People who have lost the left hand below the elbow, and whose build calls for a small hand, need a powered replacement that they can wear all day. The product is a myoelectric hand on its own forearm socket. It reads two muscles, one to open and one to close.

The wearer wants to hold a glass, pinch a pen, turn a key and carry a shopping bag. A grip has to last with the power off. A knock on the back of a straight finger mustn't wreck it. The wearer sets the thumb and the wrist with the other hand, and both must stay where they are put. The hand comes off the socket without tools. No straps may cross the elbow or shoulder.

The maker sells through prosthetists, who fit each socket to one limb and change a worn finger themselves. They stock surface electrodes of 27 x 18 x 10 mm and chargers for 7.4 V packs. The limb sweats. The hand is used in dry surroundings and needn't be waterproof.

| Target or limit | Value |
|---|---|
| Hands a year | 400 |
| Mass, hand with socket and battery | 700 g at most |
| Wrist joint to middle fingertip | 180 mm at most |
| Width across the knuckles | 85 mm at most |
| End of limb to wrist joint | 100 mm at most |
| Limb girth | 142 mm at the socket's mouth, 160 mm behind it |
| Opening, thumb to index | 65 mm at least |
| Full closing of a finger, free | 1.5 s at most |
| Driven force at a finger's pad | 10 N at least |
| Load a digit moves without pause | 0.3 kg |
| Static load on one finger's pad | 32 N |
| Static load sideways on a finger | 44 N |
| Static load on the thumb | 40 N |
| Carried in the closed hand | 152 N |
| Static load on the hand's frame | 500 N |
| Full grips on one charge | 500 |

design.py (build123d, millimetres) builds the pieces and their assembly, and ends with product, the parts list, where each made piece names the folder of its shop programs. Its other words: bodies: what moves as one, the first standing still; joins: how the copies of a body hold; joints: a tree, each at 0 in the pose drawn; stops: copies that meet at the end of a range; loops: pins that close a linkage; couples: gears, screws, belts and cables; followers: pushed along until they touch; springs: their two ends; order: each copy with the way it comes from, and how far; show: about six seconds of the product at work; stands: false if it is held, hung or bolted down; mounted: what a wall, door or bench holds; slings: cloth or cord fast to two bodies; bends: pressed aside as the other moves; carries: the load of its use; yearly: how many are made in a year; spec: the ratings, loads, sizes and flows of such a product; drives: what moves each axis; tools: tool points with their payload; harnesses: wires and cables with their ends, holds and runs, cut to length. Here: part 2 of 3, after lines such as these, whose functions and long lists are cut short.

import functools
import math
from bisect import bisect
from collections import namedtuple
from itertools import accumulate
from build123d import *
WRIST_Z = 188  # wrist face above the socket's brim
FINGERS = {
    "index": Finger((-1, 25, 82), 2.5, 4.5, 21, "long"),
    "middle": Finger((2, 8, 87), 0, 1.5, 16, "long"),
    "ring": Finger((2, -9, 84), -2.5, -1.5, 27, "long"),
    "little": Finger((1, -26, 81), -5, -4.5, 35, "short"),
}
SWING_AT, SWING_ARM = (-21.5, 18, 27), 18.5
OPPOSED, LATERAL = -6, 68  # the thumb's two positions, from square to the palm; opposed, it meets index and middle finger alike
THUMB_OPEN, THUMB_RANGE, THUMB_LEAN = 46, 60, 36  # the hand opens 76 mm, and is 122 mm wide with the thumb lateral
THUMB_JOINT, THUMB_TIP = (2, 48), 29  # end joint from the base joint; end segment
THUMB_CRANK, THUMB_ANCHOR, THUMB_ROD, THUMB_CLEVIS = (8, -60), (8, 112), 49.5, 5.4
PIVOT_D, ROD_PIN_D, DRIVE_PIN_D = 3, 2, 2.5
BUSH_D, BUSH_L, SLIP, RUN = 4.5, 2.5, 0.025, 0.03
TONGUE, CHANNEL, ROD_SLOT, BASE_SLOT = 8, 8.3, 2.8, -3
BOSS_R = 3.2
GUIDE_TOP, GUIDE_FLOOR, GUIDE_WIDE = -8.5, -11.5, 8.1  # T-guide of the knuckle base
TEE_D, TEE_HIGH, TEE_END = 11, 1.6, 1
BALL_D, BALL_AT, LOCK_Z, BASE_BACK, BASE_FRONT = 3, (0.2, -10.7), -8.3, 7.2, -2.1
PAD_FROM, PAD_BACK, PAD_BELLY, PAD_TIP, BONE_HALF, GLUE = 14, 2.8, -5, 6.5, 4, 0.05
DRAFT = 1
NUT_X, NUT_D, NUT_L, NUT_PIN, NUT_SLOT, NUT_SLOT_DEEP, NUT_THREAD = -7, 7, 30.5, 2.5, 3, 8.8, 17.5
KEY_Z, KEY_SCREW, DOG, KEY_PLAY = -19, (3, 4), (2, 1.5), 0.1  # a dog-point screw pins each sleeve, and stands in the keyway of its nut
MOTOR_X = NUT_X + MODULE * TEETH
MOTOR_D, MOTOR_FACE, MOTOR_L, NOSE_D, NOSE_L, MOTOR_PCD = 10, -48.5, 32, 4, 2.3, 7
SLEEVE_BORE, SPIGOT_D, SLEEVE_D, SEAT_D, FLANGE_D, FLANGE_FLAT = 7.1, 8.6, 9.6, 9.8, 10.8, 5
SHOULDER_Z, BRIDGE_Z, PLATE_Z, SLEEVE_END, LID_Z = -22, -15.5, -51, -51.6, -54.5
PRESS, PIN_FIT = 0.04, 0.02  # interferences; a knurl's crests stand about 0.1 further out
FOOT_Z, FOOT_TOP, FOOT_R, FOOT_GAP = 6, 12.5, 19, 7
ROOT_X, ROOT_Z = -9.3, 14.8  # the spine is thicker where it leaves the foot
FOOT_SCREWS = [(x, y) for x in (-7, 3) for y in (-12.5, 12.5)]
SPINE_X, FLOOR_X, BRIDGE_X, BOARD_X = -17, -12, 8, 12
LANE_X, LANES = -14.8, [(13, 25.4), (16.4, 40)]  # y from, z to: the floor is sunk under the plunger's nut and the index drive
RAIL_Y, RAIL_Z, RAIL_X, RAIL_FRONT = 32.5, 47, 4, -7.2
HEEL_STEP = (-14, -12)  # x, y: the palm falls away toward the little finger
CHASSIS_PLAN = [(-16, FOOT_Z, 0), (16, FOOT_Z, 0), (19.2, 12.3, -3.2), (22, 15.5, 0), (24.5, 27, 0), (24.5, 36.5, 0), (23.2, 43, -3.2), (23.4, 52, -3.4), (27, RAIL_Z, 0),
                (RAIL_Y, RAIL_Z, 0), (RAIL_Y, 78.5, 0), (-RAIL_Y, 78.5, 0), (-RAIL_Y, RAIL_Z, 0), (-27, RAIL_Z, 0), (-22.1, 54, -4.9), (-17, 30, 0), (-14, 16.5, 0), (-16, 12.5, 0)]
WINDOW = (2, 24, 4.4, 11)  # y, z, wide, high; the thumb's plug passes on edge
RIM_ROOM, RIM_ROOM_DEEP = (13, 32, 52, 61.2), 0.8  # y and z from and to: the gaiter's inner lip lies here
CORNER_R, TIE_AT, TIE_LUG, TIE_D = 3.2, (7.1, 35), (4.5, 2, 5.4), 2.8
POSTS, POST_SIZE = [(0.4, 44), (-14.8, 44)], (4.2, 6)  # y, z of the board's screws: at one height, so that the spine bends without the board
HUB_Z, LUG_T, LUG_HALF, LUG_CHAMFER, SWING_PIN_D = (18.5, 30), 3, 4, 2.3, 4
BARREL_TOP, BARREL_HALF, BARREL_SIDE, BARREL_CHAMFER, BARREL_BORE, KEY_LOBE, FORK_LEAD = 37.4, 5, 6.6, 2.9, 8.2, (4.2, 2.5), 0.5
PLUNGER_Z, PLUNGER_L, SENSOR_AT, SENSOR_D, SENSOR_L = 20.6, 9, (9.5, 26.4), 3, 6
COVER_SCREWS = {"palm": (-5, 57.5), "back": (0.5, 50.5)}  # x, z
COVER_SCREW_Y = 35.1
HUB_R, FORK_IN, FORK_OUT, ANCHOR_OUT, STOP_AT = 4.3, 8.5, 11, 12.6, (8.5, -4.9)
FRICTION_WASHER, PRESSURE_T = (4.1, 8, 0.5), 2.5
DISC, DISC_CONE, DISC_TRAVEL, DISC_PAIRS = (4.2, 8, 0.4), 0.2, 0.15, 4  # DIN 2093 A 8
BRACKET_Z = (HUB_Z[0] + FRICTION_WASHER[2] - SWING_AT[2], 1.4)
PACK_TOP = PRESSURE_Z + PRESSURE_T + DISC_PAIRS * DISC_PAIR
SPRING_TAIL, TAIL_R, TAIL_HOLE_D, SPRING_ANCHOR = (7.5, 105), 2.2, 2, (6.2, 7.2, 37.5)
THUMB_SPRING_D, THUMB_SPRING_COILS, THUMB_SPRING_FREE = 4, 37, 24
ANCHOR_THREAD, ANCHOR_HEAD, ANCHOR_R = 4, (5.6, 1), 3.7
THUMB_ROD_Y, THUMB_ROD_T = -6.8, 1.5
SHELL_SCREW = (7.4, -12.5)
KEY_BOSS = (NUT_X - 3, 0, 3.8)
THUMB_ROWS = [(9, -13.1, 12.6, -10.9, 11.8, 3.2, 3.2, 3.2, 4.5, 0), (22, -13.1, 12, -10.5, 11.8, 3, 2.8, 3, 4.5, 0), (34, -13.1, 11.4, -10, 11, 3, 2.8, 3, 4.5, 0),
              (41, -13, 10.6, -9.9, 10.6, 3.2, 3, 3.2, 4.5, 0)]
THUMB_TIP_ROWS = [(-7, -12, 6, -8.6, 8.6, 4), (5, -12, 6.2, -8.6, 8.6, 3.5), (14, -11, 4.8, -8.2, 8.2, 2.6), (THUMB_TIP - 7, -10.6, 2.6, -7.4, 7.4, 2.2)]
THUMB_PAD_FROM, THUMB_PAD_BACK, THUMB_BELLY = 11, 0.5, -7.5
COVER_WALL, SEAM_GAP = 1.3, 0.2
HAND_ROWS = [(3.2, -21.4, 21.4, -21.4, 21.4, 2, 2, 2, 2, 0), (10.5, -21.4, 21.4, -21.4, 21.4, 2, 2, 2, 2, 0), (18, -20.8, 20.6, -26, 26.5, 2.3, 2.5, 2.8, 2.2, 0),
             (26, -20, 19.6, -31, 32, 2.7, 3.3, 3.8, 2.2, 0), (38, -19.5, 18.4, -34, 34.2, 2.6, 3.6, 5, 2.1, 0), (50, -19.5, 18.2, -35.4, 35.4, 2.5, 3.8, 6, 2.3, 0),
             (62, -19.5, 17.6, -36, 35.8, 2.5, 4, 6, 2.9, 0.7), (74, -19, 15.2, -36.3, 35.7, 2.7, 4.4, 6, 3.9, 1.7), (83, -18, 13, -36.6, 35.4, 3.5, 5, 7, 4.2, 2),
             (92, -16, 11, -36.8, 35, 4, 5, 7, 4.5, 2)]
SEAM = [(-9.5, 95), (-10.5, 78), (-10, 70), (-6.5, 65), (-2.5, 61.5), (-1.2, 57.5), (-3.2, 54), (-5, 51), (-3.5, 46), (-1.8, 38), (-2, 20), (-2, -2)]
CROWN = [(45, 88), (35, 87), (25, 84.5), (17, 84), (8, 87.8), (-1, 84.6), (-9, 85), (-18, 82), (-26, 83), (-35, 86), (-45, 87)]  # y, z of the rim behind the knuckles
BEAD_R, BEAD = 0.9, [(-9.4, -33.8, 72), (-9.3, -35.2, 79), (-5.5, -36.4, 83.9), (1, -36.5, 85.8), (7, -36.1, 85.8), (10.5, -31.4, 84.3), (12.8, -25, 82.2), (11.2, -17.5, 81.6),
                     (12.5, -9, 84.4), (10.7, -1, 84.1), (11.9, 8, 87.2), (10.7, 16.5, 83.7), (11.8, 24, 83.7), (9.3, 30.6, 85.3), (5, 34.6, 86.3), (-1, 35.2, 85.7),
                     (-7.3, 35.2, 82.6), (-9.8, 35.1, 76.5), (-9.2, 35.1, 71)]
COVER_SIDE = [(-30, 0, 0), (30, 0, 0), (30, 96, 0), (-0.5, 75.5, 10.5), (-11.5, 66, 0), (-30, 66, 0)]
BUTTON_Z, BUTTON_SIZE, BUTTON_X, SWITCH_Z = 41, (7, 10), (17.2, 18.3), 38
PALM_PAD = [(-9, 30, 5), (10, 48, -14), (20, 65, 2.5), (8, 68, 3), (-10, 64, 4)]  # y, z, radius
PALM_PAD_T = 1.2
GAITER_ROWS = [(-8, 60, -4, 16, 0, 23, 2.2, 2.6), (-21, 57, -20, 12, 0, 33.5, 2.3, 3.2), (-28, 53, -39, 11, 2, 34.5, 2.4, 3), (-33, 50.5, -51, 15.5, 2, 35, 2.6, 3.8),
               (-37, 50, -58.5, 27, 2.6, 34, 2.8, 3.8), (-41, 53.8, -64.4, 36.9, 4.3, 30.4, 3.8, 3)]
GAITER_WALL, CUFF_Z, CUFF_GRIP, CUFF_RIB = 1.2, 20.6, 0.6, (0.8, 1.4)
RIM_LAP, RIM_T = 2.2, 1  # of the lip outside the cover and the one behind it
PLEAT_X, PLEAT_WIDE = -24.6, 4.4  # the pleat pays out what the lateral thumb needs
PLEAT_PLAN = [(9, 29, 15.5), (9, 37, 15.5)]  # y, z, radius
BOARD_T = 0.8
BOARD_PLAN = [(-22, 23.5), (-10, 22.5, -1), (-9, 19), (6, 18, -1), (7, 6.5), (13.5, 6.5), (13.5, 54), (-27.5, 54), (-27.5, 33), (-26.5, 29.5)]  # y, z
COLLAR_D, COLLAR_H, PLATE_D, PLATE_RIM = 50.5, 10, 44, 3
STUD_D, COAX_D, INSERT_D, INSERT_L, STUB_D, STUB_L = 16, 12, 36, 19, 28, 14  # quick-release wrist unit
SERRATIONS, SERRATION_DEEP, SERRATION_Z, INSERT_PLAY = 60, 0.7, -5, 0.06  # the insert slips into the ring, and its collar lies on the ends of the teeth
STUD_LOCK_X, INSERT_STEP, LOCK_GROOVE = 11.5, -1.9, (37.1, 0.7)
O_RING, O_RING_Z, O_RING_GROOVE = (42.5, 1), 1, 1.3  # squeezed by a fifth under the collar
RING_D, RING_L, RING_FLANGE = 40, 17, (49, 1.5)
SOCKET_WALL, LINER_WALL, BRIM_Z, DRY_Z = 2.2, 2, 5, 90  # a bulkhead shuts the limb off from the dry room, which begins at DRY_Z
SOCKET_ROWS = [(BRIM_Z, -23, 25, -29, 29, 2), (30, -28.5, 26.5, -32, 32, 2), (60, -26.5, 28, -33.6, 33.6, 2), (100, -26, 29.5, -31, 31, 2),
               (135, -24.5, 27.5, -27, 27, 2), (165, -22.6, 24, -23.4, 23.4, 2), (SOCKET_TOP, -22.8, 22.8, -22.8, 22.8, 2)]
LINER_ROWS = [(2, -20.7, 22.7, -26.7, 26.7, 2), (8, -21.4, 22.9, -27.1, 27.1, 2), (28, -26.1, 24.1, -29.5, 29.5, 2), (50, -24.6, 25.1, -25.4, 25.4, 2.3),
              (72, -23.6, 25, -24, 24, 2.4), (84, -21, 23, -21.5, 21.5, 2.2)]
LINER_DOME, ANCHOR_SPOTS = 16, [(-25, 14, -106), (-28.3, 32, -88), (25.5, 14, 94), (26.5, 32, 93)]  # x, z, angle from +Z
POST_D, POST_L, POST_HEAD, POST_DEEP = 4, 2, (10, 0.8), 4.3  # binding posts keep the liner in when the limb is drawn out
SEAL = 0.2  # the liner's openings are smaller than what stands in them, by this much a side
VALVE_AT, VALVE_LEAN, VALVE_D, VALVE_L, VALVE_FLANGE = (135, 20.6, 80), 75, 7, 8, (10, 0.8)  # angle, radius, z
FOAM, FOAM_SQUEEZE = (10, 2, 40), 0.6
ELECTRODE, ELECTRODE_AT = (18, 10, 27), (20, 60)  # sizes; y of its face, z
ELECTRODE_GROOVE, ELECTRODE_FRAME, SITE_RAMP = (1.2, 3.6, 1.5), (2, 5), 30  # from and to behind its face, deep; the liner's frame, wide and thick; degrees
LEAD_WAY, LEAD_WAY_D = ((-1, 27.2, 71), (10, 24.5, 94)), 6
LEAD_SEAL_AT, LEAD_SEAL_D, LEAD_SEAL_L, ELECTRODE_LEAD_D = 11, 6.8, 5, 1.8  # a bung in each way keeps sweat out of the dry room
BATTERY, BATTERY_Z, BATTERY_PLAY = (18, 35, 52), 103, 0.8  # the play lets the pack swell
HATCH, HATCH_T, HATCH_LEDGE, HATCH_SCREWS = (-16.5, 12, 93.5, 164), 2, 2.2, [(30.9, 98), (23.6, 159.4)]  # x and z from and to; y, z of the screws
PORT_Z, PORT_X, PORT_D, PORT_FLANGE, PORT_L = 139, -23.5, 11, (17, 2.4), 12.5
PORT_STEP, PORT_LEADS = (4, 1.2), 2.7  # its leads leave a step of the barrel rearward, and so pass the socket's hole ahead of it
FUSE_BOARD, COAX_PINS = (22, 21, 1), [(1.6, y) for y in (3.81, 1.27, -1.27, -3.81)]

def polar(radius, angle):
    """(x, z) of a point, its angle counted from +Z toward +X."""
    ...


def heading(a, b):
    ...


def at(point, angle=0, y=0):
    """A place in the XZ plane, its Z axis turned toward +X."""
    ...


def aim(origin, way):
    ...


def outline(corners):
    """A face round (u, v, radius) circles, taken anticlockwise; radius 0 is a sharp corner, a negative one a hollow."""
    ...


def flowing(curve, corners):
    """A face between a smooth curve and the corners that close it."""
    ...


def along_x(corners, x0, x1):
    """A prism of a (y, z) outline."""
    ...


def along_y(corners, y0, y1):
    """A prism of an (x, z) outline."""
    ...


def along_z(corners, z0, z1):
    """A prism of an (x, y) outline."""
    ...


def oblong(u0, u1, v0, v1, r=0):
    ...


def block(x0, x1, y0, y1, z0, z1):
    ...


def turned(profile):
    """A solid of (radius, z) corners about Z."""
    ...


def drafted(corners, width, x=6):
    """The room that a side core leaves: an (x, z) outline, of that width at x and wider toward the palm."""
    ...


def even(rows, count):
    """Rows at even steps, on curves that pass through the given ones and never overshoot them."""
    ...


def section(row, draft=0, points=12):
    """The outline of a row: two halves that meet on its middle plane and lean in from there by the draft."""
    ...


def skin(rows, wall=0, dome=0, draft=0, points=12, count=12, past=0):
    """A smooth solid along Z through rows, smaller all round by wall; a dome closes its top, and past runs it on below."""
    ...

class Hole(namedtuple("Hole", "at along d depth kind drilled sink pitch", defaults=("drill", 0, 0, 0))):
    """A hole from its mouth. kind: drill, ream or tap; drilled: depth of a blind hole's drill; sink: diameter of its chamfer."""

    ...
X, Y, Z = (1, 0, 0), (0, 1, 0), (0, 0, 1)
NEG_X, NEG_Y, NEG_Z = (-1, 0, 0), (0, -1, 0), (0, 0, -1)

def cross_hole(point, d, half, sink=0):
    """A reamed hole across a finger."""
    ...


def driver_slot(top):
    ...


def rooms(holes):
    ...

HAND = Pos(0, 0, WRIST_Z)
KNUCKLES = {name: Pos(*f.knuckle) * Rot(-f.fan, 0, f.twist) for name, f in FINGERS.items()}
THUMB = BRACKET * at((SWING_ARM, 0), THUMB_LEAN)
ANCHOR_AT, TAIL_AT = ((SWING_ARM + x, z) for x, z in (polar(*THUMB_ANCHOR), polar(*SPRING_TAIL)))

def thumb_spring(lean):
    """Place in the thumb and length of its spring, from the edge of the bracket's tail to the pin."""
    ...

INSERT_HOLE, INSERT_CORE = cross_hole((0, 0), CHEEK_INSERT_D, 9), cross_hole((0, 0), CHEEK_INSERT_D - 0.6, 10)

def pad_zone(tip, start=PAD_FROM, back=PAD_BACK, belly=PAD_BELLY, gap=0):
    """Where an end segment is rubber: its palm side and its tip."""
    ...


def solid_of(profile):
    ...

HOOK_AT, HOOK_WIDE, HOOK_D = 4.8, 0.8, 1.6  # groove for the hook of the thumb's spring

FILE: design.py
# ================================================================ chassis
SWING_HOLES = [Hole((SWING_AT[0], SWING_AT[1] - KEY_LOBE[0], BARREL_TOP), NEG_Z, KEY_LOBE[1], BARREL_TOP - HUB_Z[1]),
               Hole((*SWING_AT[:2], BARREL_TOP), NEG_Z, BARREL_BORE, BARREL_TOP - HUB_Z[1], "ream"), Hole((*SWING_AT[:2], HUB_Z[0]), NEG_Z, SWING_PIN_D, LUG_T, "tap")]
TIE_HOLE = Hole((SPINE_X - TIE_D / 2 - 0.4, TIE_AT[0] - TIE_LUG[1] / 2, TIE_AT[1]), Y, TIE_D, TIE_LUG[1])
FOOT_HOLES = [Hole((x, y, FOOT_Z), Z, 3, FOOT_TOP - FOOT_Z, "tap") for x, y in FOOT_SCREWS]
BACK_HOLES = [*(Hole((BOARD_X, y, z), NEG_X, 2, 4.5, "tap", drilled=6) for y, z in POSTS), Hole((LANE_X, SWING_AT[1], PLUNGER_Z), NEG_X, 4, LANE_X - SPINE_X, "tap"),
              Hole((FLOOR_X, *SENSOR_AT), NEG_X, SENSOR_D + 0.1, FLOOR_X - SPINE_X)]
RAIL_HOLES = [Hole((x, side * RAIL_Y, z), (0, -side, 0), 2, 4.5, "tap") for x, z in COVER_SCREWS.values() for side in (-1, 1)]
SLEEVE_HOLE = Hole((NUT_X, 0, GUIDE_FLOOR), NEG_Z, SPIGOT_D, GUIDE_FLOOR - SHOULDER_Z + 1, "ream")
DIMPLE = BALL_D / 2 * math.sqrt(2) - (BALL_AT[1] - GUIDE_FLOOR)  # depth of the 90 degree seat of the locking ball
# For each finger, across it: the step that it stands on, and the bay that its drive lies in.
STEPS = {"index": (-8.6, 12), "middle": (-12, 12), "ring": (-12, 8.6), "little": (-12, 8.6)}
BAYS = {"index": (-15, 5.4), "middle": (-8.4, 8.4), "ring": (-8.4, 15), "little": (-5.4, 15)}


def key_hole(knuckle, face):
    """The thread of a key screw, from the face at that x to the sleeve's seat."""
    seat = (knuckle * Pos(NUT_X - SLEEVE_BORE / 2, 0, KEY_Z)).position
    along = Plane(knuckle).x_dir
    depth = (seat.X - face) / along.X + 0.2
    return Hole(tuple(seat - along * depth), tuple(along), KEY_SCREW[0], depth, "tap")


KEY_HOLES = [key_hole(knuckle, HEEL_STEP[0] if name == "little" else SPINE_X) for name, knuckle in KNUCKLES.items()]


def lug_plan(half, side, bevel):
    """A lug of the thumb's fork: half as wide toward the thumb's side and the palm, and side toward the little finger."""
    x, y = SWING_AT[0] - half, SWING_AT[1]
    return [(SPINE_X, y - side), (SPINE_X, y + half), (x + bevel, y + half), (x, y + half - bevel), (x, y - half + bevel), (x + bevel + side - half, y - side)]


LUGS = [(lug_plan(LUG_HALF, LUG_HALF, LUG_CHAMFER), HUB_Z[0] - LUG_T, HUB_Z[0]), (lug_plan(BARREL_HALF, BARREL_SIDE, BARREL_CHAMFER), HUB_Z[1], BARREL_TOP)]
FORK_MOUTH = [(plan[3][0], z) for (plan, _, _), z in zip(LUGS, HUB_Z)]


def make_chassis():
    with BuildPart() as chassis:
        add(along_x(CHASSIS_PLAN, SPINE_X, BRIDGE_X))
        add([block(FLOOR_X, 20, -30, 30, ROOT_Z, RAIL_Z), block(ROOT_X, 20, -30, 30, FOOT_TOP, RAIL_Z)], mode=Mode.SUBTRACT)
        add(along_x(oblong(-40, HEEL_STEP[1] - 1, FOOT_TOP, RAIL_Z, CORNER_R), FLOOR_X, 0), mode=Mode.SUBTRACT)  # way in for the little finger's drive
        add(block(ROOT_X, 20, -FOOT_GAP, FOOT_GAP, 0, RAIL_Z), mode=Mode.SUBTRACT)  # way for the wrist's leads
        add(block(BRIDGE_X - 1.5, 20, -30, 0, 0, RAIL_Z), mode=Mode.SUBTRACT)  # way for their plug
        add(block(0, BOARD_X, FOOT_GAP, 16, FOOT_Z, FOOT_TOP))
        add(along_x(oblong(-45, HEEL_STEP[1], FOOT_TOP, 95, 4.2), -30, HEEL_STEP[0]), mode=Mode.SUBTRACT)
        add(along_x(oblong(*RIM_ROOM, CORNER_R), -30, SPINE_X + RIM_ROOM_DEEP), mode=Mode.SUBTRACT)
        add(block(RAIL_X, 20, -40, 40, RAIL_Z - 1, 62), mode=Mode.SUBTRACT)
        for name, f in FINGERS.items():
            fanned, (y0, y1) = Pos(0, *f.knuckle[1:]) * Rot(-f.fan, 0, 0), BAYS[name]
            add(fanned * along_x(oblong(y0, y1, -50, SHOULDER_Z, CORNER_R), FLOOR_X, 20), mode=Mode.SUBTRACT)
            add(fanned * along_x(oblong(max(y0, -6), min(y1, 6), -40, BRIDGE_Z + 0.8, CORNER_R), f.knuckle[0] + NUT_X + 1.8, 20), mode=Mode.SUBTRACT)
            if name == "index":
                add(fanned * along_x(oblong(-y1, y1, -50, SHOULDER_Z, CORNER_R), LANE_X, 20), mode=Mode.SUBTRACT)
            if name in ("index", "little"):  # the outer bays are open to the palm, their corner relieved for the sleeve's shoulder
                y = y1 - CORNER_R if name == "index" else y0 + CORNER_R
                add(fanned * along_x([(y, -40, CORNER_R + 0.05), (y, SHOULDER_Z - CORNER_R + 0.9, CORNER_R + 0.05)], -30, 20), mode=Mode.SUBTRACT)
        for name, knuckle in KNUCKLES.items():
            add(knuckle * block(-30, 20, *STEPS[name], GUIDE_TOP, 10), mode=Mode.SUBTRACT)
            add(knuckle * block(-30, -BOSS_R, *STEPS[name], GUIDE_FLOOR, 10), mode=Mode.SUBTRACT)
            add(knuckle * block(-10, 20, -GUIDE_WIDE / 2, GUIDE_WIDE / 2, GUIDE_FLOOR, 10), mode=Mode.SUBTRACT)
            add(knuckle * along_z([(-10, 0, TEE_D / 2), (TEE_END, 0, TEE_D / 2)], GUIDE_FLOOR, GUIDE_FLOOR + TEE_HIGH), mode=Mode.SUBTRACT)
            add(knuckle * Pos(BALL_AT[0], 0, GUIDE_FLOOR) * turned([(0, -DIMPLE), (DIMPLE, 0), (0, 0)]), mode=Mode.SUBTRACT)
            add(knuckle * SLEEVE_HOLE.room(), mode=Mode.SUBTRACT)
        y, z, wide, high = WINDOW
        add(along_x([(y, z + side * (high - wide) / 2, wide / 2) for side in (-1, 1)], -30, 0), mode=Mode.SUBTRACT)
        add([along_x(oblong(y, 40, FOOT_TOP, z, CORNER_R), LANE_X, 0) for y, z in LANES], mode=Mode.SUBTRACT)
        for side in (-1, 1):
            add(along_z([(SPINE_X, side * (RAIL_Y + SPINE_X - RAIL_FRONT)), (RAIL_FRONT, side * RAIL_Y), (SPINE_X, side * RAIL_Y)], 40, 90), mode=Mode.SUBTRACT)
        add(turned([(FOOT_R, 0), (40, 0), (40, HUB_Z[0] - LUG_T), (FOOT_R, HUB_Z[0] - LUG_T)]), mode=Mode.SUBTRACT)
        with BuildSketch(Plane.YZ.offset(FLOOR_X)):  # posts for the board
            with Locations(*POSTS):
                RectangleRounded(*POST_SIZE, 1)
        extrude(amount=BOARD_X - FLOOR_X)
        with BuildSketch(Plane.YZ.offset(SPINE_X)):  # lug for the tie of the thumb's leads
            with Locations(TIE_AT):
                Rectangle(*TIE_LUG[1:])
        extrude(amount=-TIE_LUG[0])
        add([along_z(*lug) for lug in LUGS])
        add([along_y([(x - FORK_LEAD, z), (x, z - FORK_LEAD), (x + FORK_LEAD, z), (x, z + FORK_LEAD)], 0, 30) for x, z in FORK_MOUTH], mode=Mode.SUBTRACT)  # lead-in
        add(rooms([*SWING_HOLES, TIE_HOLE, *FOOT_HOLES, *BACK_HOLES, *RAIL_HOLES, *KEY_HOLES]), mode=Mode.SUBTRACT)
    return chassis.part


# ================================================================ thumb
def stop_face(y):
    """A point of the bracket's flank, which lies on the chassis in the lateral position."""
    turn = math.radians(LATERAL)
    return (SWING_AT[0] - SPINE_X - y * math.sin(turn)) / math.cos(turn), y, 0


EAR_X, EAR_Y = -2.5, 11.6
BRACKET_PLAN = [(0, 0, HUB_R), stop_face(-5), stop_face(-ANCHOR_OUT), (32, -ANCHOR_OUT, 0), (32, FORK_OUT, 0), (stop_face(-FORK_OUT)[0], FORK_OUT, 0),
                (2.2 - EAR_X, 9.2, -2.2), (-EAR_X, EAR_Y, 0), (EAR_X, EAR_Y, 0), (EAR_X - 2.2, 4.7, -2.2)]
BRACKET_ROOM = [(10.7, 0, 6.7), (14, -FORK_IN, 0), (40, -FORK_IN, 0), (40, FORK_IN, 0), (14, FORK_IN, 0)]
BRACKET_SIDE = [(SWING_ARM, 0, 4), (11, BRACKET_Z[1] + 4, -4), (-6, BRACKET_Z[1], 0), (-6, BRACKET_Z[0], 0), (7, BRACKET_Z[0], 0), (SWING_ARM - 0.5, -10.4, -6)]
LONG_ARM, SHORT_ARM = [*BRACKET_SIDE, (*ANCHOR_AT, ANCHOR_R)], [*BRACKET_SIDE, (*TAIL_AT, TAIL_R), (SWING_ARM + 5.8, 2.2, -2.1)]
MAGNET_AT = (SWING_AT[1] - SENSOR_AT[0], SENSOR_AT[1] - SWING_AT[2])
BRACKET_HOLES = {"swing": Hole((0, 0, BRACKET_Z[1]), NEG_Z, SWING_PIN_D + 0.05, BRACKET_Z[1] - BRACKET_Z[0], "ream"),
                 "trunnion": Hole((SWING_ARM, -ANCHOR_OUT, 0), Y, BUSH_D, ANCHOR_OUT + FORK_OUT, "ream"),
                 "anchor": Hole((ANCHOR_AT[0], -ANCHOR_OUT, ANCHOR_AT[1]), Y, ANCHOR_THREAD, ANCHOR_OUT - FORK_IN, "tap"),
                 "spring": Hole((TAIL_AT[0], FORK_OUT, TAIL_AT[1]), NEG_Y, TAIL_HOLE_D, FORK_OUT - FORK_IN),
                 "stop": Hole((EAR_X, *STOP_AT), X, 4, 5, "tap"), "magnet": Hole((EAR_X, *MAGNET_AT), X, 2.05, 1.05, drilled=1.05)}
DETENT_DEEP = 1
DETENTS = [Hole((-HUB_R * c, -HUB_R * s, PLUNGER_Z - SWING_AT[2]), (c, s, 0), 1, 1, drilled=1, sink=2 * DETENT_DEEP) for s, c in (polar(1, OPPOSED), polar(1, LATERAL))]


def make_thumb_bracket():
    with BuildPart() as bracket:
        add(along_z(BRACKET_PLAN, -12, 6))
        add(along_z(BRACKET_ROOM, -12, 6), mode=Mode.SUBTRACT)
        add(along_y(LONG_ARM, -15, 0) + along_y(SHORT_ARM, 0, 15), mode=Mode.INTERSECT)
        add(rooms(BRACKET_HOLES.values()), mode=Mode.SUBTRACT)
        add(rooms(DETENTS), mode=Mode.SUBTRACT)  # a seat for the plunger in each position
    return bracket.part


SWING_THREAD = (HUB_Z[0] - LUG_T - 0.4, HUB_Z[0] + FRICTION_WASHER[2])
SWING_PROFILE = [(SWING_PIN_D / 2 - 0.45, SWING_THREAD[0]), (SWING_PIN_D / 2, SWING_THREAD[0] + 0.45), (SWING_PIN_D / 2, PACK_TOP), (BARREL_BORE / 2 - 0.3, PACK_TOP),
                 ((BARREL_BORE - SLIP) / 2, PACK_TOP + 0.3), ((BARREL_BORE - SLIP) / 2, BARREL_TOP)]


def make_swing_shaft():
    """Screwed into the lower lug until the thumb has its friction; its head runs in the barrel and bears on the disc springs."""
    with BuildPart() as shaft:
        add(solid_of(SWING_PROFILE))
        add(driver_slot(SWING_PROFILE[-1][1]), mode=Mode.SUBTRACT)
    return shaft.part


PRESSURE_R, LOBE_R = BARREL_BORE / 2 - 0.1, KEY_LOBE[1] / 2 - 0.1
PRESSURE_PLAN = [(0, 0, PRESSURE_R), (-LOBE_R - 0.3, -KEY_LOBE[0] + 0.1, -0.25), (0, -KEY_LOBE[0], LOBE_R), (LOBE_R + 0.3, -KEY_LOBE[0] + 0.1, -0.25)]
PRESSURE_HOLE = Hole((0, 0, 0), Z, FRICTION_WASHER[0], PRESSURE_T)


def make_pressure_plate():
    """Its lobe lies in the barrel's groove, so that the thumb turns neither springs nor shaft."""
    with BuildPart() as plate:
        add(along_z(PRESSURE_PLAN, 0, PRESSURE_T))
        add(PRESSURE_HOLE.room(), mode=Mode.SUBTRACT)
    return plate.part


ANCHOR_TIP, ANCHOR_STEP, ANCHOR_RELIEF = -ANCHOR_OUT - THUMB_ROD_Y, FORK_IN - ANCHOR_OUT, (3.1, 1.1)
ANCHOR_PROFILE = [(DRIVE_PIN_D / 2 - 0.2, ANCHOR_TIP), ((DRIVE_PIN_D - RUN) / 2, ANCHOR_TIP + 0.2), ((DRIVE_PIN_D - RUN) / 2, ANCHOR_STEP), (ANCHOR_THREAD / 2 - 0.3, ANCHOR_STEP),
                  (ANCHOR_THREAD / 2, ANCHOR_STEP + 0.3), (ANCHOR_THREAD / 2, 0), (ANCHOR_HEAD[0] / 2, 0), (ANCHOR_HEAD[0] / 2, ANCHOR_HEAD[1])]


def make_anchor_pin():
    """Screwed into the bracket's arm up to its head; the thumb's link hangs on its tip."""
    with BuildPart() as pin:
        add(solid_of(ANCHOR_PROFILE))
        add([turned(oblong(ANCHOR_RELIEF[0] / 2, ANCHOR_THREAD, -ANCHOR_RELIEF[1], 0)), driver_slot(ANCHOR_HEAD[1])], mode=Mode.SUBTRACT)
    return pin.part


THUMB_KNUCKLE_BACK = 5.6
THUMB_KNUCKLE_HOLES = {"sleeve": SLEEVE_HOLE, "pivot": cross_hole((0, 0), BUSH_D, TONGUE / 2), "key": key_hole(Location(), KEY_BOSS[0] - KEY_BOSS[2]),
                       "shell": Hole((THUMB_KNUCKLE_BACK, 0, SHELL_SCREW[1]), NEG_X, 2, 5, "tap", drilled=6.2)}


def make_thumb_knuckle():
    with BuildPart() as knuckle:
        add(along_z([(NUT_X, 0, 5.8), KEY_BOSS, (NUT_X, 0, 5.8), (THUMB_KNUCKLE_BACK, -TONGUE / 2, 0), (THUMB_KNUCKLE_BACK, TONGUE / 2, 0)], SHOULDER_Z, GUIDE_FLOOR))
        add(block(MOTOR_X - MOTOR_D / 2 - 0.15, 10, -10, 10, -30, BRIDGE_Z), mode=Mode.SUBTRACT)
        add(along_y([(-2.5, GUIDE_FLOOR, 0), (THUMB_KNUCKLE_BACK, GUIDE_FLOOR, 0), (THUMB_KNUCKLE_BACK, -9, 0), (0, 0, BOSS_R)], -TONGUE / 2, TONGUE / 2))
        add(rooms(THUMB_KNUCKLE_HOLES.values()), mode=Mode.SUBTRACT)
    return knuckle.part


SPRING_PIN = aim(SPRING_ANCHOR, X) * Pos(0, 0, -HOOK_AT)
SPRING_PIN_HOLE = Hole(tuple((SPRING_PIN * Pos(0, 0, 10)).position), NEG_X, ROD_PIN_D, 10, drilled=10)


def make_thumb_shell():
    with BuildPart() as shell:
        add(skin(THUMB_ROWS, count=6))
        add(skin(THUMB_ROWS, -CUFF_RIB[0], count=6) & block(-20, 20, -20, 20, CUFF_Z - CUFF_RIB[1], CUFF_Z))
        add(along_y([(-20, 5), (-1.5, 5), (-20, 23.5)], -13, 13), mode=Mode.SUBTRACT)  # it passes the barrel
        joint = at(THUMB_JOINT)
        front = [(NUT_X, 0, 6), (*KEY_BOSS[:2], KEY_BOSS[2] + 0.35), (NUT_X, 0, 6)]
        add(joint * along_z([*front, (MOTOR_X, 0, 5.3)], -60, BRIDGE_Z), mode=Mode.SUBTRACT)
        add(joint * along_z([*front, (THUMB_KNUCKLE_BACK, -4.3, 0), (THUMB_KNUCKLE_BACK, 4.3, 0)], BRIDGE_Z - 1, 5), mode=Mode.SUBTRACT)
        add(joint * along_y([(0, 0, 7.6), (-20, 2, 0), (-20, -12, 0)], -12, 12), mode=Mode.SUBTRACT)  # room for the end segment
        add(along_y([(2.6, 5), (9.8, 5), (0.2, 42), (-7.6, 42)], THUMB_ROD_Y - THUMB_ROD_T - 0.25, -3), mode=Mode.SUBTRACT)  # way for the link
        add(along_y(oblong(-4, 5.5, 0, 33.5, 2), 0, 8.6), mode=Mode.SUBTRACT)  # way for the leads
        place, length = thumb_spring(THUMB_LEAN)
        add(place * solid_of([(THUMB_SPRING_D / 2 + 0.9, 0), (THUMB_SPRING_D / 2 + 0.1, length), (THUMB_SPRING_D / 2 + 0.1, length + 1.6), (1, length + 2.8)]), mode=Mode.SUBTRACT)  # way for the spring
        add([along_y(oblong(3.9, 9.7, 0, CUFF_Z - CUFF_RIB[1], 2), FORK_IN, 15), SPRING_PIN_HOLE.room()], mode=Mode.SUBTRACT)
        add(joint * screw_seat((SHELL_SCREW[0], 0, SHELL_SCREW[1]), NEG_X), mode=Mode.SUBTRACT)
    return shell.part


@functools.cache
def thumb_tip_skin():
    return skin(THUMB_TIP_ROWS, dome=7, draft=DRAFT)


def thumb_pad_zone(gap=0):
    return pad_zone(THUMB_TIP, THUMB_PAD_FROM, THUMB_PAD_BACK, THUMB_BELLY, gap)


THUMB_TIP_HOLES = [INSERT_HOLE, cross_hole(polar(*THUMB_CRANK), DRIVE_PIN_D, 9)]


def thumb_tip_form():
    with BuildPart() as form:
        add(thumb_tip_skin())
        add(along_y([(0, 0, 5.4), (12, 10, 0), (12, 40, 0), (-16, 40, 0), (-16, 16, 0), (*polar(*THUMB_CRANK), 3.4)], -12, 12), mode=Mode.INTERSECT)
        add(along_y([(-20, -10), (4.2, -10), (0, 0, 4.2), (*polar(*THUMB_CRANK), 3.7), (-20, 4)], -12, THUMB_ROD_Y + 0.2), mode=Mode.SUBTRACT)  # recess for the link
        add(thumb_pad_zone(), mode=Mode.SUBTRACT)
        add(INSERT_CORE.room(), mode=Mode.SUBTRACT)
    return form.part


def thumb_tip_rooms():
    """The fork for the knuckle, and the pocket that cores out the bone."""
    return [drafted([(-26, -10), (12, -10), (12, -1), (3.6, 2.6), (2.4, 8, 1), (-26, 9.4)], CHANNEL), drafted([(-26, 10.6), (3, 11), (2, 17.4), (-26, 17.8)], 3.6, 2)]


def make_thumb_tip():
    with BuildPart() as tip:
        add(thumb_tip_form())
        add(thumb_tip_rooms(), mode=Mode.SUBTRACT)
        add(rooms(THUMB_TIP_HOLES), mode=Mode.SUBTRACT)
    return tip.part


def make_thumb_pad():
    with BuildPart() as pad:
        add(thumb_tip_skin())
        add(thumb_pad_zone(GLUE), mode=Mode.INTERSECT)
    return pad.part


THUMB_LINK_PLAN = [(0, 0, 2.6), (2, THUMB_ROD - 5, 0), (0, THUMB_ROD, 2.6), (-2, THUMB_ROD - 5, 0), (-1.2, 3.6, 0)]  # waisted where it passes the trunnion
THUMB_LINK_HOLES = [Hole((0, 0, z), NEG_Y, DRIVE_PIN_D, THUMB_ROD_T, "ream") for z in (0, THUMB_ROD)]


def make_thumb_link():
    with BuildPart() as link:
        add(along_y(THUMB_LINK_PLAN, -THUMB_ROD_T, 0))
        add(rooms(THUMB_LINK_HOLES), mode=Mode.SUBTRACT)
    return link.part


# ================================================================ covers
@functools.cache
def hand_skin(wall=0):
    return skin(HAND_ROWS, wall, points=28, count=26, past=0.5 if wall else 0)


@functools.cache
def gaiter_skin(wall=0):
    wires = []
    rows = even(GAITER_ROWS, 11)
    for k, (wx, wz, hx, hz, y0, y1, *full) in enumerate(rows):
        reach = math.dist((wx, wz), (hx, hz)) / 2 - wall
        past = wall / 4 * ((k == len(rows) - 1) - (k == 0))
        swung = Pos(*SWING_AT) * Rot(0, 0, -OPPOSED * min(max(k - 2, 0) / 3, 1)) * Pos(*SWING_AT).inverse()
        wires.append(swung * at(((wx + hx) / 2, (wz + hz) / 2), heading((hx, hz), (wx, wz)) - 90) * section((past, -reach, reach, y0 + wall, y1 - wall, *full, *full, 0)))
    return Solid.make_loft(wires)


def screw_seat(top, way, d=2):
    """Clearance hole and countersink for a screw whose head ends at top."""
    return aim(top, way) * turned([(0, -2 * d), (d, -2 * d), (d, -0.05 * d), (0.55 * d, 0.4 * d), (0.55 * d, 3 * d), (0, 3 * d)])


def beside_seam(side):
    """All that lies on the back (1) or on the palm side (-1) of the covers' seam."""
    face = flowing([(x + side * SEAM_GAP / 2, z) for x, z in SEAM], [(40 * side, SEAM[-1][1]), (40 * side, SEAM[0][1])])
    return Solid.extrude(Plane.XZ.offset(50) * face, (0, 100, 0))


@functools.cache
def cover_shell():
    with BuildPart() as room:
        add(hand_skin(COVER_WALL))
        for side in (-1, 1):  # pads that lie on the chassis's rails
            add(along_y([(*COVER_SCREWS["back"], 3.3), (*COVER_SCREWS["palm"], 3.3)], *sorted((side * RAIL_Y, side * 40))), mode=Mode.SUBTRACT)
        with BuildSketch(Plane.YZ.offset(BUTTON_X[0] - 1)):  # floor of the button's recess
            with Locations((0, BUTTON_Z)):
                Ellipse(BUTTON_SIZE[0] + 1.2, BUTTON_SIZE[1] + 1.2)
        extrude(amount=5, mode=Mode.SUBTRACT)
    with BuildPart() as shell:
        add(hand_skin())
        add(block(-40, 40, -50, 50, 0, HAND_ROWS[-1][0] - 2), mode=Mode.INTERSECT)
        add(room.part, mode=Mode.SUBTRACT)
        add([screw_seat((x, side * COVER_SCREW_Y, z), (0, -side, 0)) for x, z in COVER_SCREWS.values() for side in (-1, 1)], mode=Mode.SUBTRACT)
    return shell.part

def make_back_cover():
    with BuildPart() as cover:
        add(cover_shell())
        add(beside_seam(1), mode=Mode.INTERSECT)
        add(along_y(COVER_SIDE, -50, 50), mode=Mode.INTERSECT)
        extrude(Plane.YZ * flowing(CROWN, [(-45, 0), (45, 0)]), amount=40, both=True, mode=Mode.INTERSECT)
        relief = along_y([(-30, -9, 0), (2.6, -4, 5), (12, 5, 0), (12, 20, 0), (-30, 20, 0)], -8, 8) & along_z(oblong(-40, 8.8, -7.6, 7.6, 3.5), -12, 22)
        add([knuckle * relief for knuckle in KNUCKLES.values()], mode=Mode.SUBTRACT)
        add(block(-30, 0, -RAIL_Y - 1.2, RAIL_Y, 68, 90), mode=Mode.SUBTRACT)  # its wings pass the outer fingers
        rim = Edge.make_spline([Vector(spot) for spot in BEAD])
        add(Solid.sweep(Face(Wire.make_circle(BEAD_R, Plane(rim @ 0, z_dir=rim % 0))), rim))
        with BuildSketch(Plane.YZ.offset(BUTTON_X[0])):
            with Locations((0, BUTTON_Z)):
                Ellipse(BUTTON_SIZE[0] + 0.2, BUTTON_SIZE[1] + 0.2)
        extrude(amount=5, mode=Mode.SUBTRACT)
        add(Hole((20, 0, SWITCH_Z + 1), NEG_X, 10, 6).room(), mode=Mode.SUBTRACT)
    return cover.part


def make_palm_cover():
    with BuildPart() as cover:
        add(cover_shell())
        add(beside_seam(-1), mode=Mode.INTERSECT)
        rim = [(f.knuckle[1], f.knuckle[2] + GUIDE_FLOOR + 0.5, 0) for f in FINGERS.values()]
        add(along_x([(-50, 0), (50, 0), (50, rim[0][1] - 3), *rim, (-50, rim[-1][1] - 3)], -40, 40), mode=Mode.INTERSECT)
        add(gaiter_skin(-GLUE), mode=Mode.SUBTRACT)
        add(block(-30, 0, SWING_AT[1], SWING_AT[1] + LUG_HALF + 0.6, HUB_Z[0] - LUG_T - 0.2, HUB_Z[0]), mode=Mode.SUBTRACT)  # passes the lower lug
    return cover.part


def pleat(wall=0):
    half = PLEAT_WIDE / 2 - wall
    fold = along_x([(y, z, r - wall) for y, z, r in PLEAT_PLAN], PLEAT_X - half, PLEAT_X + half)
    return fold.fillet(half - 0.1, fold.edges().filter_by(Axis.X, reverse=True))


@functools.cache
def gaiter_room():
    thumb = HAND.inverse() * THUMB
    with BuildPart() as room:
        add([gaiter_skin(GAITER_WALL), pleat(GAITER_WALL)])
        add(thumb * block(-20, 20, -20, 20, CUFF_Z, 40), mode=Mode.SUBTRACT)  # lip of the cuff
        add(thumb * (skin(THUMB_ROWS, CUFF_GRIP, count=6) & block(-20, 20, -20, 20, CUFF_Z - 1, CUFF_Z + 2)))
    return room.part


@functools.cache
def gaiter_form():
    with BuildPart() as form:
        add(gaiter_skin(-RIM_LAP))
        add(hand_skin(-RIM_T), mode=Mode.INTERSECT)
        add((gaiter_skin(-RIM_LAP - 1) & hand_skin(-GLUE)) - hand_skin(COVER_WALL + GLUE), mode=Mode.SUBTRACT)  # groove for the cover's edge
        add([gaiter_skin(), pleat()])
    return form.part


def make_gaiter():
    with BuildPart() as gaiter:
        add(gaiter_form())
        add(gaiter_room(), mode=Mode.SUBTRACT)
        add(hand_skin(COVER_WALL + RIM_T), mode=Mode.SUBTRACT)
    return gaiter.part


def make_palm_pad():
    with BuildPart() as pad:
        add(along_x(PALM_PAD, -30, -10))
        add(hand_skin(-PALM_PAD_T), mode=Mode.INTERSECT)
        add(hand_skin(-GLUE), mode=Mode.SUBTRACT)
    return pad.part


STEM_END = BOARD_X + BOARD_T + 2.8  # 0.3 clear of the switch


def make_programme_button():
    with BuildPart() as button:
        with BuildSketch(Plane.YZ.offset(BUTTON_X[0])):
            with Locations((0, BUTTON_Z)):
                Ellipse(*BUTTON_SIZE)
        extrude(amount=BUTTON_X[1] - BUTTON_X[0])
        with BuildSketch(Plane.YZ.offset(STEM_END)):
            with Locations((0, SWITCH_Z)):
                Circle(1.5)
        extrude(amount=BUTTON_X[0] - STEM_END)
    return button.part


def make_main_board():
    with BuildPart() as board:
        add(along_z(BOARD_PLAN, 0, BOARD_T))
        add(rooms(Hole((y, z, 0), Z, 2.2, BOARD_T) for y, z in POSTS), mode=Mode.SUBTRACT)
    return board.part


# ================================================================ wrist and socket
WRIST_GAP = 0.3
PLATE_PROFILE = [(PLATE_D / 2, WRIST_GAP), (PLATE_D / 2, PLATE_RIM), (FOOT_R, PLATE_RIM), (FOOT_R, FOOT_Z - 0.5), (FOOT_R - 0.5, FOOT_Z)]
PLATE_THREAD = Hole((0, 0, FOOT_Z), NEG_Z, STUD_D, FOOT_Z - WRIST_GAP, "tap", pitch=1)
PLATE_HOLES = [Hole((x, y, WRIST_GAP), Z, 3.4, FOOT_Z - WRIST_GAP, sink=7.1) for x, y in FOOT_SCREWS] + [Hole((STUD_LOCK_X, 0, WRIST_GAP), Z, 3, FOOT_Z - WRIST_GAP, "tap")]


def make_wrist_plate():
    with BuildPart() as plate:
        add(solid_of(PLATE_PROFILE))
        add(turned(oblong(O_RING[0] / 2, PLATE_D, O_RING_Z, O_RING_Z + O_RING_GROOVE)), mode=Mode.SUBTRACT)
        add(rooms([PLATE_THREAD, *PLATE_HOLES]), mode=Mode.SUBTRACT)
    return plate.part


COLLAR_BORE, COLLAR_ROUND, COLLAR_EDGE = PLATE_D + 0.1, 2, 2.5


def make_wrist_collar():
    r = COLLAR_D / 2
    with BuildPart() as collar:
        add(turned([(COLLAR_BORE / 2, WRIST_GAP), (r - COLLAR_EDGE, WRIST_GAP + COLLAR_EDGE, COLLAR_EDGE), (r - COLLAR_ROUND, COLLAR_H - COLLAR_ROUND, COLLAR_ROUND),
                    (COLLAR_BORE / 2 + 0.5, COLLAR_H), (COLLAR_BORE / 2, COLLAR_H - 0.5)]))
    return collar.part


RING_PROFILE = [(RING_D / 2 - 0.5, -RING_L), (RING_D / 2, 0.5 - RING_L), (RING_D / 2, -RING_FLANGE[1]), (RING_FLANGE[0] / 2, -RING_FLANGE[1]), (RING_FLANGE[0] / 2, 0)]
RING_GROOVES, RING_GROOVE = (-14, -8), (2, 0.7)  # they key the resin
RING_SEAT = (INSERT_D + INSERT_PLAY) / 2
RING_BORE = [(RING_SEAT + 0.3, 0), (RING_SEAT, -0.3), (RING_SEAT, SERRATION_Z), (RING_SEAT - SERRATION_DEEP, SERRATION_Z), (RING_SEAT - SERRATION_DEEP, -RING_L - 1)]


def serration(r):
    """Corners of the teeth inside a collar of that radius."""
    return [polar(r - 0.1 - SERRATION_DEEP * (k % 2), -180 * k / SERRATIONS) for k in range(2 * SERRATIONS)]


def make_lamination_ring():
    with BuildPart() as ring:
        add(solid_of(RING_PROFILE))
        add([turned(oblong(RING_D / 2 - RING_GROOVE[1], RING_D, z, z + RING_GROOVE[0])) for z in RING_GROOVES], mode=Mode.SUBTRACT)
        add([solid_of(RING_BORE[::-1]), turned(oblong(1, LOCK_GROOVE[0] / 2, INSERT_STEP, INSERT_STEP + LOCK_GROOVE[1]))], mode=Mode.SUBTRACT)
        add(along_z(serration(RING_SEAT), -RING_L, 0), mode=Mode.SUBTRACT)
    return ring.part


INSERT_FLOOR = -STUB_L - 0.85


def crown(z):
    """The wrist's ratchet ring."""
    return [Rot(0, 0, angle) * along_x([(-0.9, z), (0.9, z), (0, z + 0.8)], 10, 13) for angle in range(0, 360, 15)]


def plug_key(play=0):
    """It keeps the coaxial plug from turning in the insert."""
    return block(-1 - play, 1 + play, 0, COAX_D / 2 + 1.2 + play, -INSERT_L - play, 3 - INSERT_L + play)


def make_coupling_insert():
    r, bore = INSERT_D / 2, STUB_D / 2 + 0.03
    with BuildPart() as insert:
        add(turned([(COAX_D / 2, -INSERT_L), (r - 3, -INSERT_L), (r - 1, 2 - INSERT_L), (r - 1, SERRATION_Z), (r, SERRATION_Z), (r, INSERT_STEP), (r - 2, INSERT_STEP), (r - 2, 0), (bore + 0.5, 0), (bore, -0.5),
                    (bore, -5.5), (bore + 1.3, -7), (bore, -8.5), (bore, INSERT_FLOOR), (COAX_D / 2, INSERT_FLOOR)]))
        add([along_z(serration(r), 3 - INSERT_L, SERRATION_Z) - Hole((0, 0, 0), NEG_Z, INSERT_D - 3, INSERT_L).room(), *crown(INSERT_FLOOR)])
        add(plug_key(INSERT_PLAY), mode=Mode.SUBTRACT)
    return insert.part


def make_wrist_coupling():
    r = STUB_D / 2
    with BuildPart() as coupling:
        add(turned([(9.5, -STUB_L), (r - 0.8, -STUB_L), (r, 0.8 - STUB_L), (r, WRIST_GAP), (STUD_D / 2, WRIST_GAP), (STUD_D / 2, FOOT_Z), (COAX_D / 2, FOOT_Z), (COAX_D / 2, -3), (9.5, -3)]))
        with Locations((0, 0, -7)), PolarLocations(r - 0.7, 12):
            Sphere(1.5)  # locking balls
    return coupling.part


COAX_TOP, COAX_END, COAX_FLAT = 14, -INSERT_L - 2, 7
CLIP_GROOVE = (11.5, 1.1)  # DIN 471 12 x 1


def make_coaxial_plug():
    r = (COAX_D - INSERT_PLAY) / 2
    with BuildPart() as plug:
        add(solid_of([(11, COAX_END), (11, -INSERT_L), (r, -INSERT_L), (r, -12.9), (3.5, -12.9), (3.5, -8), (2.5, -8), (2.5, -4), (1.5, -4), (1.5, 0)]))
        add(plug_key())
        add(block(-COAX_FLAT, COAX_FLAT, -20, 20, -40, 10), mode=Mode.INTERSECT)
        add(turned(oblong(CLIP_GROOVE[0] / 2, COAX_D, INSERT_FLOOR, INSERT_FLOOR + CLIP_GROOVE[1])), mode=Mode.SUBTRACT)
        with BuildSketch(Plane.XY.offset(COAX_END)):  # solder pins
            with Locations(*COAX_PINS):
                Circle(0.45)
        extrude(amount=-FUSE_BOARD[2] - 1)
    return plug.part


FUSE_PLAN = oblong(-FUSE_BOARD[0] / 2, FUSE_BOARD[0] / 2, -FUSE_BOARD[1] / 2, FUSE_BOARD[1] / 2, 2)


def make_fuse_board():
    """On the coaxial plug's pins: the supply's socket, and a socket with its own fuse for each electrode"""
    with BuildPart() as board:
        add(along_z(FUSE_PLAN, 0, FUSE_BOARD[2]))
        add(rooms(Hole((x, y, 0), Z, 1, FUSE_BOARD[2]) for x, y in COAX_PINS), mode=Mode.SUBTRACT)
    return board.part


def make_coaxial_socket():
    r = COAX_D / 2 + PRESS
    with BuildPart() as socket:
        add(turned([(3.55, -12.8), (r, -12.8), (r, -4.5), (8, -4.5), (8, -3), (r, -3), (r, FOOT_Z + 1), (4, FOOT_Z + 1), (4, COAX_TOP), (0, COAX_TOP),
                    (0, 0.1), (1.55, 0.1), (1.55, -3.9), (2.55, -3.9), (2.55, -7.9), (3.55, -7.9)]))
        add(block(0, 10, -10, 10, FOOT_Z + 2, 20), mode=Mode.SUBTRACT)
    return socket.part


ANCHORS = [at((x, z), angle) for x, z, angle in ANCHOR_SPOTS]
ANCHOR_POSTS = [place * Pos(0, 0, -POST_DEEP) for place in ANCHORS]
ELECTRODES = [Rot(0, 0, angle) * Pos(0, *ELECTRODE_AT) for angle in (0, 180)]
LEAD_WAYS = [aim(start, end - start) for start, end in ([Vector(x, side * y, z) for x, y, z in LEAD_WAY] for side in (1, -1))]
LEAD_SEALS = [place * Pos(0, 0, LEAD_SEAL_AT) for place in LEAD_WAYS]
VALVE = Rot(0, 0, VALVE_AT[0]) * at(VALVE_AT[1:], VALVE_LEAN)
PORT = aim((PORT_X, 0, PORT_Z), NEG_X)
BAY_X, BAY_Y = BATTERY[0] / 2 + BATTERY_PLAY, BATTERY[1] / 2 + FOAM[1] - FOAM_SQUEEZE
BAY_FLOOR, BAY_TOP = BATTERY_Z - BATTERY_PLAY, BATTERY_Z + BATTERY[2] + BATTERY_PLAY
FOAM_PADS = [Rot(0, 0, angle) * Pos(0, BAY_Y - FOAM[1], BATTERY_Z + BATTERY[2] / 2) for angle in (0, 180)]
HATCH_SCREWS_AT = [aim((0, y, z), Y) for y, z in HATCH_SCREWS]
HATCH_SCREW, HATCH_BOSS = (2.5, 8, 4.7), (5.6, 2.8)


@functools.cache
def socket_skin(wall=0):
    return skin(SOCKET_ROWS, wall)


def liner_skin(wall=0, past=0):
    return skin(LINER_ROWS, wall, dome=LINER_DOME, past=past)


def hatch_zone(more=0):
    x0, x1, z0, z1 = HATCH
    return along_y(oblong(x0 - more, x1 + more, z0 - more, z1 + more, 5 + more), 5, 40)


def electrode_plan(more):
    w, _, h = ELECTRODE
    return oblong(-w / 2 - more, w / 2 + more, -h / 2 - more, h / 2 + more, 3 + more)


def electrode_taper(*stations):
    """A solid through outlines of an electrode: each is larger by so much, and lies so far behind its face."""
    return Solid.make_loft([Plane.XZ.offset(-y) * outline(electrode_plan(more)).outer_wire() for more, y in stations], ruled=True)


def electrode_pocket():
    """The socket's room for an electrode, and for the liner's frame to stretch over it."""
    wide, thick = ELECTRODE_FRAME
    return along_y(electrode_plan(wide + 1.2), 0, thick + 0.3) + along_y(electrode_plan(0.3), 0, ELECTRODE[1] - 0.5)


def make_socket():
    with BuildPart() as room:
        add(socket_skin(SOCKET_WALL))
        add(block(-40, 40, -40, 40, DRY_Z, WRIST_Z - RING_L), mode=Mode.INTERSECT)
        add(liner_skin(-SOCKET_WALL), mode=Mode.SUBTRACT)  # bulkhead
        add(hatch_zone(1.5) - socket_skin(HATCH_T + 1.8), mode=Mode.SUBTRACT)  # ledge under the hatch
        add(block(-BAY_X - 2, BAY_X + 2, -40, 40, BAY_FLOOR - 2, BAY_TOP + 2), mode=Mode.SUBTRACT)  # battery box
        add([block(-3.5, 3.5, y - 10, 40, z - 3.5, z + 3.5) for y, z in HATCH_SCREWS], mode=Mode.SUBTRACT)
        add(block(-BAY_X - 3, BAY_X + 3, -40, -BAY_Y - 2, BAY_FLOOR, BAY_TOP - 15) & socket_skin(SOCKET_WALL + 0.4))
        add(Hole((PORT_X + 3, 0, PORT_Z), NEG_X, PORT_FLANGE[0] + 2, 6).room(), mode=Mode.SUBTRACT)
    with BuildPart() as socket:
        add(socket_skin())
        add(Hole((PORT_X, 0, PORT_Z), X, PORT_FLANGE[0] + 1.4, 5).room())
        add(Hole((PORT_X, 0, PORT_Z), NEG_X, PORT_FLANGE[0] + 0.6, 5).room(), mode=Mode.SUBTRACT)
        add([room.part, liner_skin()], mode=Mode.SUBTRACT)
        add(hatch_zone(SEAM_GAP) - socket_skin(HATCH_T + SEAM_GAP), mode=Mode.SUBTRACT)
        add([place * Hole((0, 0, 0), NEG_Z, HATCH_BOSS[0] + 2 * SEAM_GAP, HATCH_BOSS[1]).room() for place in HATCH_SCREWS_AT], mode=Mode.SUBTRACT)
        add(block(-BAY_X, BAY_X, -BAY_Y, 40, BAY_FLOOR, BAY_TOP), mode=Mode.SUBTRACT)
        add(block(HATCH[0] + HATCH_LEDGE, 0, -12, 40, BATTERY_Z + 3, BAY_TOP - 5), mode=Mode.SUBTRACT)  # way for the battery's lead, and to its plug
        add(rooms([Hole((0, 0, WRIST_Z), NEG_Z, RING_D + 0.2, RING_L + 1), Hole((PORT_X - 2, 0, PORT_Z), X, PORT_D + 0.2, 8)]), mode=Mode.SUBTRACT)
        add([place * electrode_pocket() for place in ELECTRODES], mode=Mode.SUBTRACT)
        add([place * Hole((0, 0, 0), Z, LEAD_WAY_D, math.dist(*LEAD_WAY)).room() for place in LEAD_WAYS], mode=Mode.SUBTRACT)
        add(VALVE * Hole((0, 0, 0), Z, VALVE_D + 0.2, 15).room(), mode=Mode.SUBTRACT)
        add([place * Hole((0, 0, 0), NEG_Z, 0.8 * HATCH_SCREW[0], HATCH_SCREW[1] + 1).room() for place in HATCH_SCREWS_AT], mode=Mode.SUBTRACT)
        add([place * screw_seat((0, 0, 0), NEG_Z, 3) for place in ANCHORS], mode=Mode.SUBTRACT)
        add([place * Hole((0, 0, 0), Z, POST_D + 0.3, POST_HEAD[1] + POST_L).room() for place in ANCHOR_POSTS], mode=Mode.SUBTRACT)
    return socket.part


def make_battery_hatch():
    """On the thumb side of the socket"""
    with BuildPart() as hatch:
        add(hatch_zone())
        add(socket_skin(HATCH_T), mode=Mode.SUBTRACT)
        add(block(-FOAM[0] / 2, FOAM[0] / 2, BAY_Y, 35, BATTERY_Z + 5, BAY_TOP - 5))  # its rib carries a foam pad
        add([place * Hole((0, 0, 0), NEG_Z, *HATCH_BOSS).room() for place in HATCH_SCREWS_AT])
        add(socket_skin(), mode=Mode.INTERSECT)
        add([place * screw_seat((0, 0, 0), NEG_Z, HATCH_SCREW[0]) for place in HATCH_SCREWS_AT], mode=Mode.SUBTRACT)
    return hatch.part


@functools.cache
def liner_form():
    with BuildPart() as form:
        add(liner_skin())
        _, x0, x1, y0, y1, n = SOCKET_ROWS[0]
        add(skin([(z, x0 + less, x1 - less, y0 + less, y1 - less, n) for z, less in ((0, 2.2), (1, 0.8), (2.6, 0.3), (BRIM_Z, 0.8))], count=6))  # rolled brim
        (wide, thick), (front, rear, deep) = ELECTRODE_FRAME, ELECTRODE_GROOVE
        add([place * along_y(electrode_plan(wide), 0, thick) for place in ELECTRODES])
        for more, y0, y1 in ((-deep - SEAL, front - SEAL, thick), (0, rear + SEAL, 12)):
            add([place * along_y(electrode_plan(more), y0, y1) for place in ELECTRODES], mode=Mode.SUBTRACT)
        add([place * Hole((0, 0, -3), Z, d - 2 * SEAL, 10).room() for place, d in [(VALVE, VALVE_D), *((post, POST_D) for post in ANCHOR_POSTS)]], mode=Mode.SUBTRACT)
    return form.part


@functools.cache
def limb_model():
    """The wearer's limb as scanned, with the electrodes' sites flattened and a dummy for the lip of each."""
    with BuildPart() as model:
        add(liner_skin(LINER_WALL, past=3))
        add([place * electrode_taper((1, 0), (1 + 9 / math.tan(math.radians(SITE_RAMP)), 9)) for place in ELECTRODES], mode=Mode.SUBTRACT)
        add([place * along_y(electrode_plan(0), -1, ELECTRODE_GROOVE[0] - SEAL) for place in ELECTRODES])
    return model.part


def make_liner():
    """Laid up on each wearer's own model, as the socket is sintered from the same scan."""
    with BuildPart() as liner:
        add(liner_form())
        add(limb_model(), mode=Mode.SUBTRACT)
    return liner.part


# ================================================================ bought parts
def make_electrode():
    back, (front, rear, deep) = ELECTRODE[1] - 0.5, ELECTRODE_GROOVE
    with BuildPart() as electrode:
        add([electrode_taper((-0.4, 0), (0, 0.4), (0, front)), along_y(electrode_plan(-deep), front, rear), electrode_taper((0, rear), (0, back - 2), (-2, back))])
        add([along_y(oblong(-6, 6, z - 2.5, z + 2.5, 1), -0.5, 0) for z in (-9, 0, 9)])  # skin contacts
    return electrode.part


def make_lead_seal():
    r, bore = LEAD_SEAL_D / 2, ELECTRODE_LEAD_D / 2
    with BuildPart() as seal:
        add(turned([(bore, 0), (r, 0), (r, LEAD_SEAL_L - 1), (r - 0.6, LEAD_SEAL_L), (bore, LEAD_SEAL_L)]))
    return seal.part


def make_battery():
    with BuildPart() as battery:
        with BuildSketch():
            RectangleRounded(*BATTERY[:2], 3)
        extrude(amount=BATTERY[2])
    return battery.part


BATTERY_SOCKET = (PORT_X + PORT_L - 4.2, 0, PORT_Z - PORT_D / 2)


def make_charging_port():
    r, t = PORT_FLANGE[0] / 2, PORT_FLANGE[1]
    with BuildPart() as port:
        add(solid_of([(PORT_D / 2, -PORT_L), (PORT_D / 2, 0), (r, 0), (r, t - 0.6), (r - 0.6, t)]))
        with Locations((-3.4, 0, t)):
            Cylinder(2.8, 1)  # power button
        with Locations((3, 0, t)):
            Cylinder(1.8, 12, mode=Mode.SUBTRACT)  # charger's jack
        add(PORT.inverse() * Pos(PORT_X + PORT_STEP[0], 0, PORT_Z + PORT_STEP[1]) * block(0, PORT_L, -PORT_D, PORT_D, 0, PORT_D), mode=Mode.SUBTRACT)
        add(PORT.inverse() * Pos(*BATTERY_SOCKET) * block(-3.3, 3.3, -3.1, 3.1, -1, 6), mode=Mode.SUBTRACT)  # socket for Nano-Fit 3
    return port.part


def make_valve():
    with BuildPart() as valve:
        (flange, t), r = VALVE_FLANGE, VALVE_D / 2
        add(solid_of([(flange / 2 - t / 2, -t), (flange / 2, 0), (r, 0), (r, VALVE_L - 0.6), (r - 1.2, VALVE_L - 0.6), (r - 1.2, VALVE_L)]))
        add(Hole((0, 0, -t), Z, 2, 4).room(), mode=Mode.SUBTRACT)
    return valve.part


def make_disc_spring():
    """As it sits, pressed nearly flat."""
    (bore, d, t), cone = DISC, DISC_CONE - DISC_TRAVEL
    with BuildPart() as disc:
        add(turned([(d / 2, 0), (d / 2, t), (bore / 2, t + cone), (bore / 2, cone)]))
    return disc.part


def make_ring(bore, d, length):
    with BuildPart() as ring:
        add(turned(oblong(bore / 2, d / 2, 0, length)))
    return ring.part


def make_foam_pad():
    with BuildPart() as pad:
        Box(*FOAM, align=(Align.CENTER, Align.MIN, Align.CENTER))
    return pad.part


def make_binding_post():
    (head, t), r = POST_HEAD, POST_D / 2
    with BuildPart() as post:
        add(turned([(1.5, 0), (head / 2, 0), (head / 2, t), (r, t), (r, t + POST_L), (1.5, t + POST_L)]))
        Box(head - 1, 0.8, t, mode=Mode.SUBTRACT)
    return post.part


def make_o_ring(bore, cord):
    with BuildPart() as ring:
        Torus((bore + cord) / 2, cord / 2)
    return ring.part


def make_circlip():
    r = CLIP_GROOVE[0] / 2
    with BuildPart() as clip:
        with BuildSketch():
            with Locations((0, 0.4)):
                Circle(r + 1.4)
            Rectangle(10.1, 10, align=(Align.CENTER, Align.MAX))
            Circle(r + 3.3, mode=Mode.INTERSECT)
            Circle(r, mode=Mode.SUBTRACT)
            Rectangle(3.3, 10, align=(Align.CENTER, Align.MAX), mode=Mode.SUBTRACT)
            with Locations((-3.35, -6.5), (3.35, -6.5)):
                Circle(0.85, mode=Mode.SUBTRACT)
        extrude(amount=1)
    return clip.part


def make_retaining_ring():
    d, wide = LOCK_GROOVE
    with BuildPart() as ring:
        add(make_ring(d - 3.5, d, wide - 0.1))
        Box(6, d, 4, align=(Align.CENTER, Align.MAX, Align.CENTER), mode=Mode.SUBTRACT)
    return ring.part


def make_thin_nut(d, flats, high):
    with BuildPart() as nut:
        with BuildSketch():
            RegularPolygon(flats / 2, 6, major_radius=False)
            Circle(d / 2, mode=Mode.SUBTRACT)
        extrude(amount=high)
    return nut.part


def make_dowel(d, length):
    with BuildPart() as dowel:
        Cylinder(d / 2, length, align=(Align.CENTER, Align.CENTER, Align.MIN))
        chamfer(dowel.edges().filter_by(GeomType.CIRCLE), d / 10)
    return dowel.part
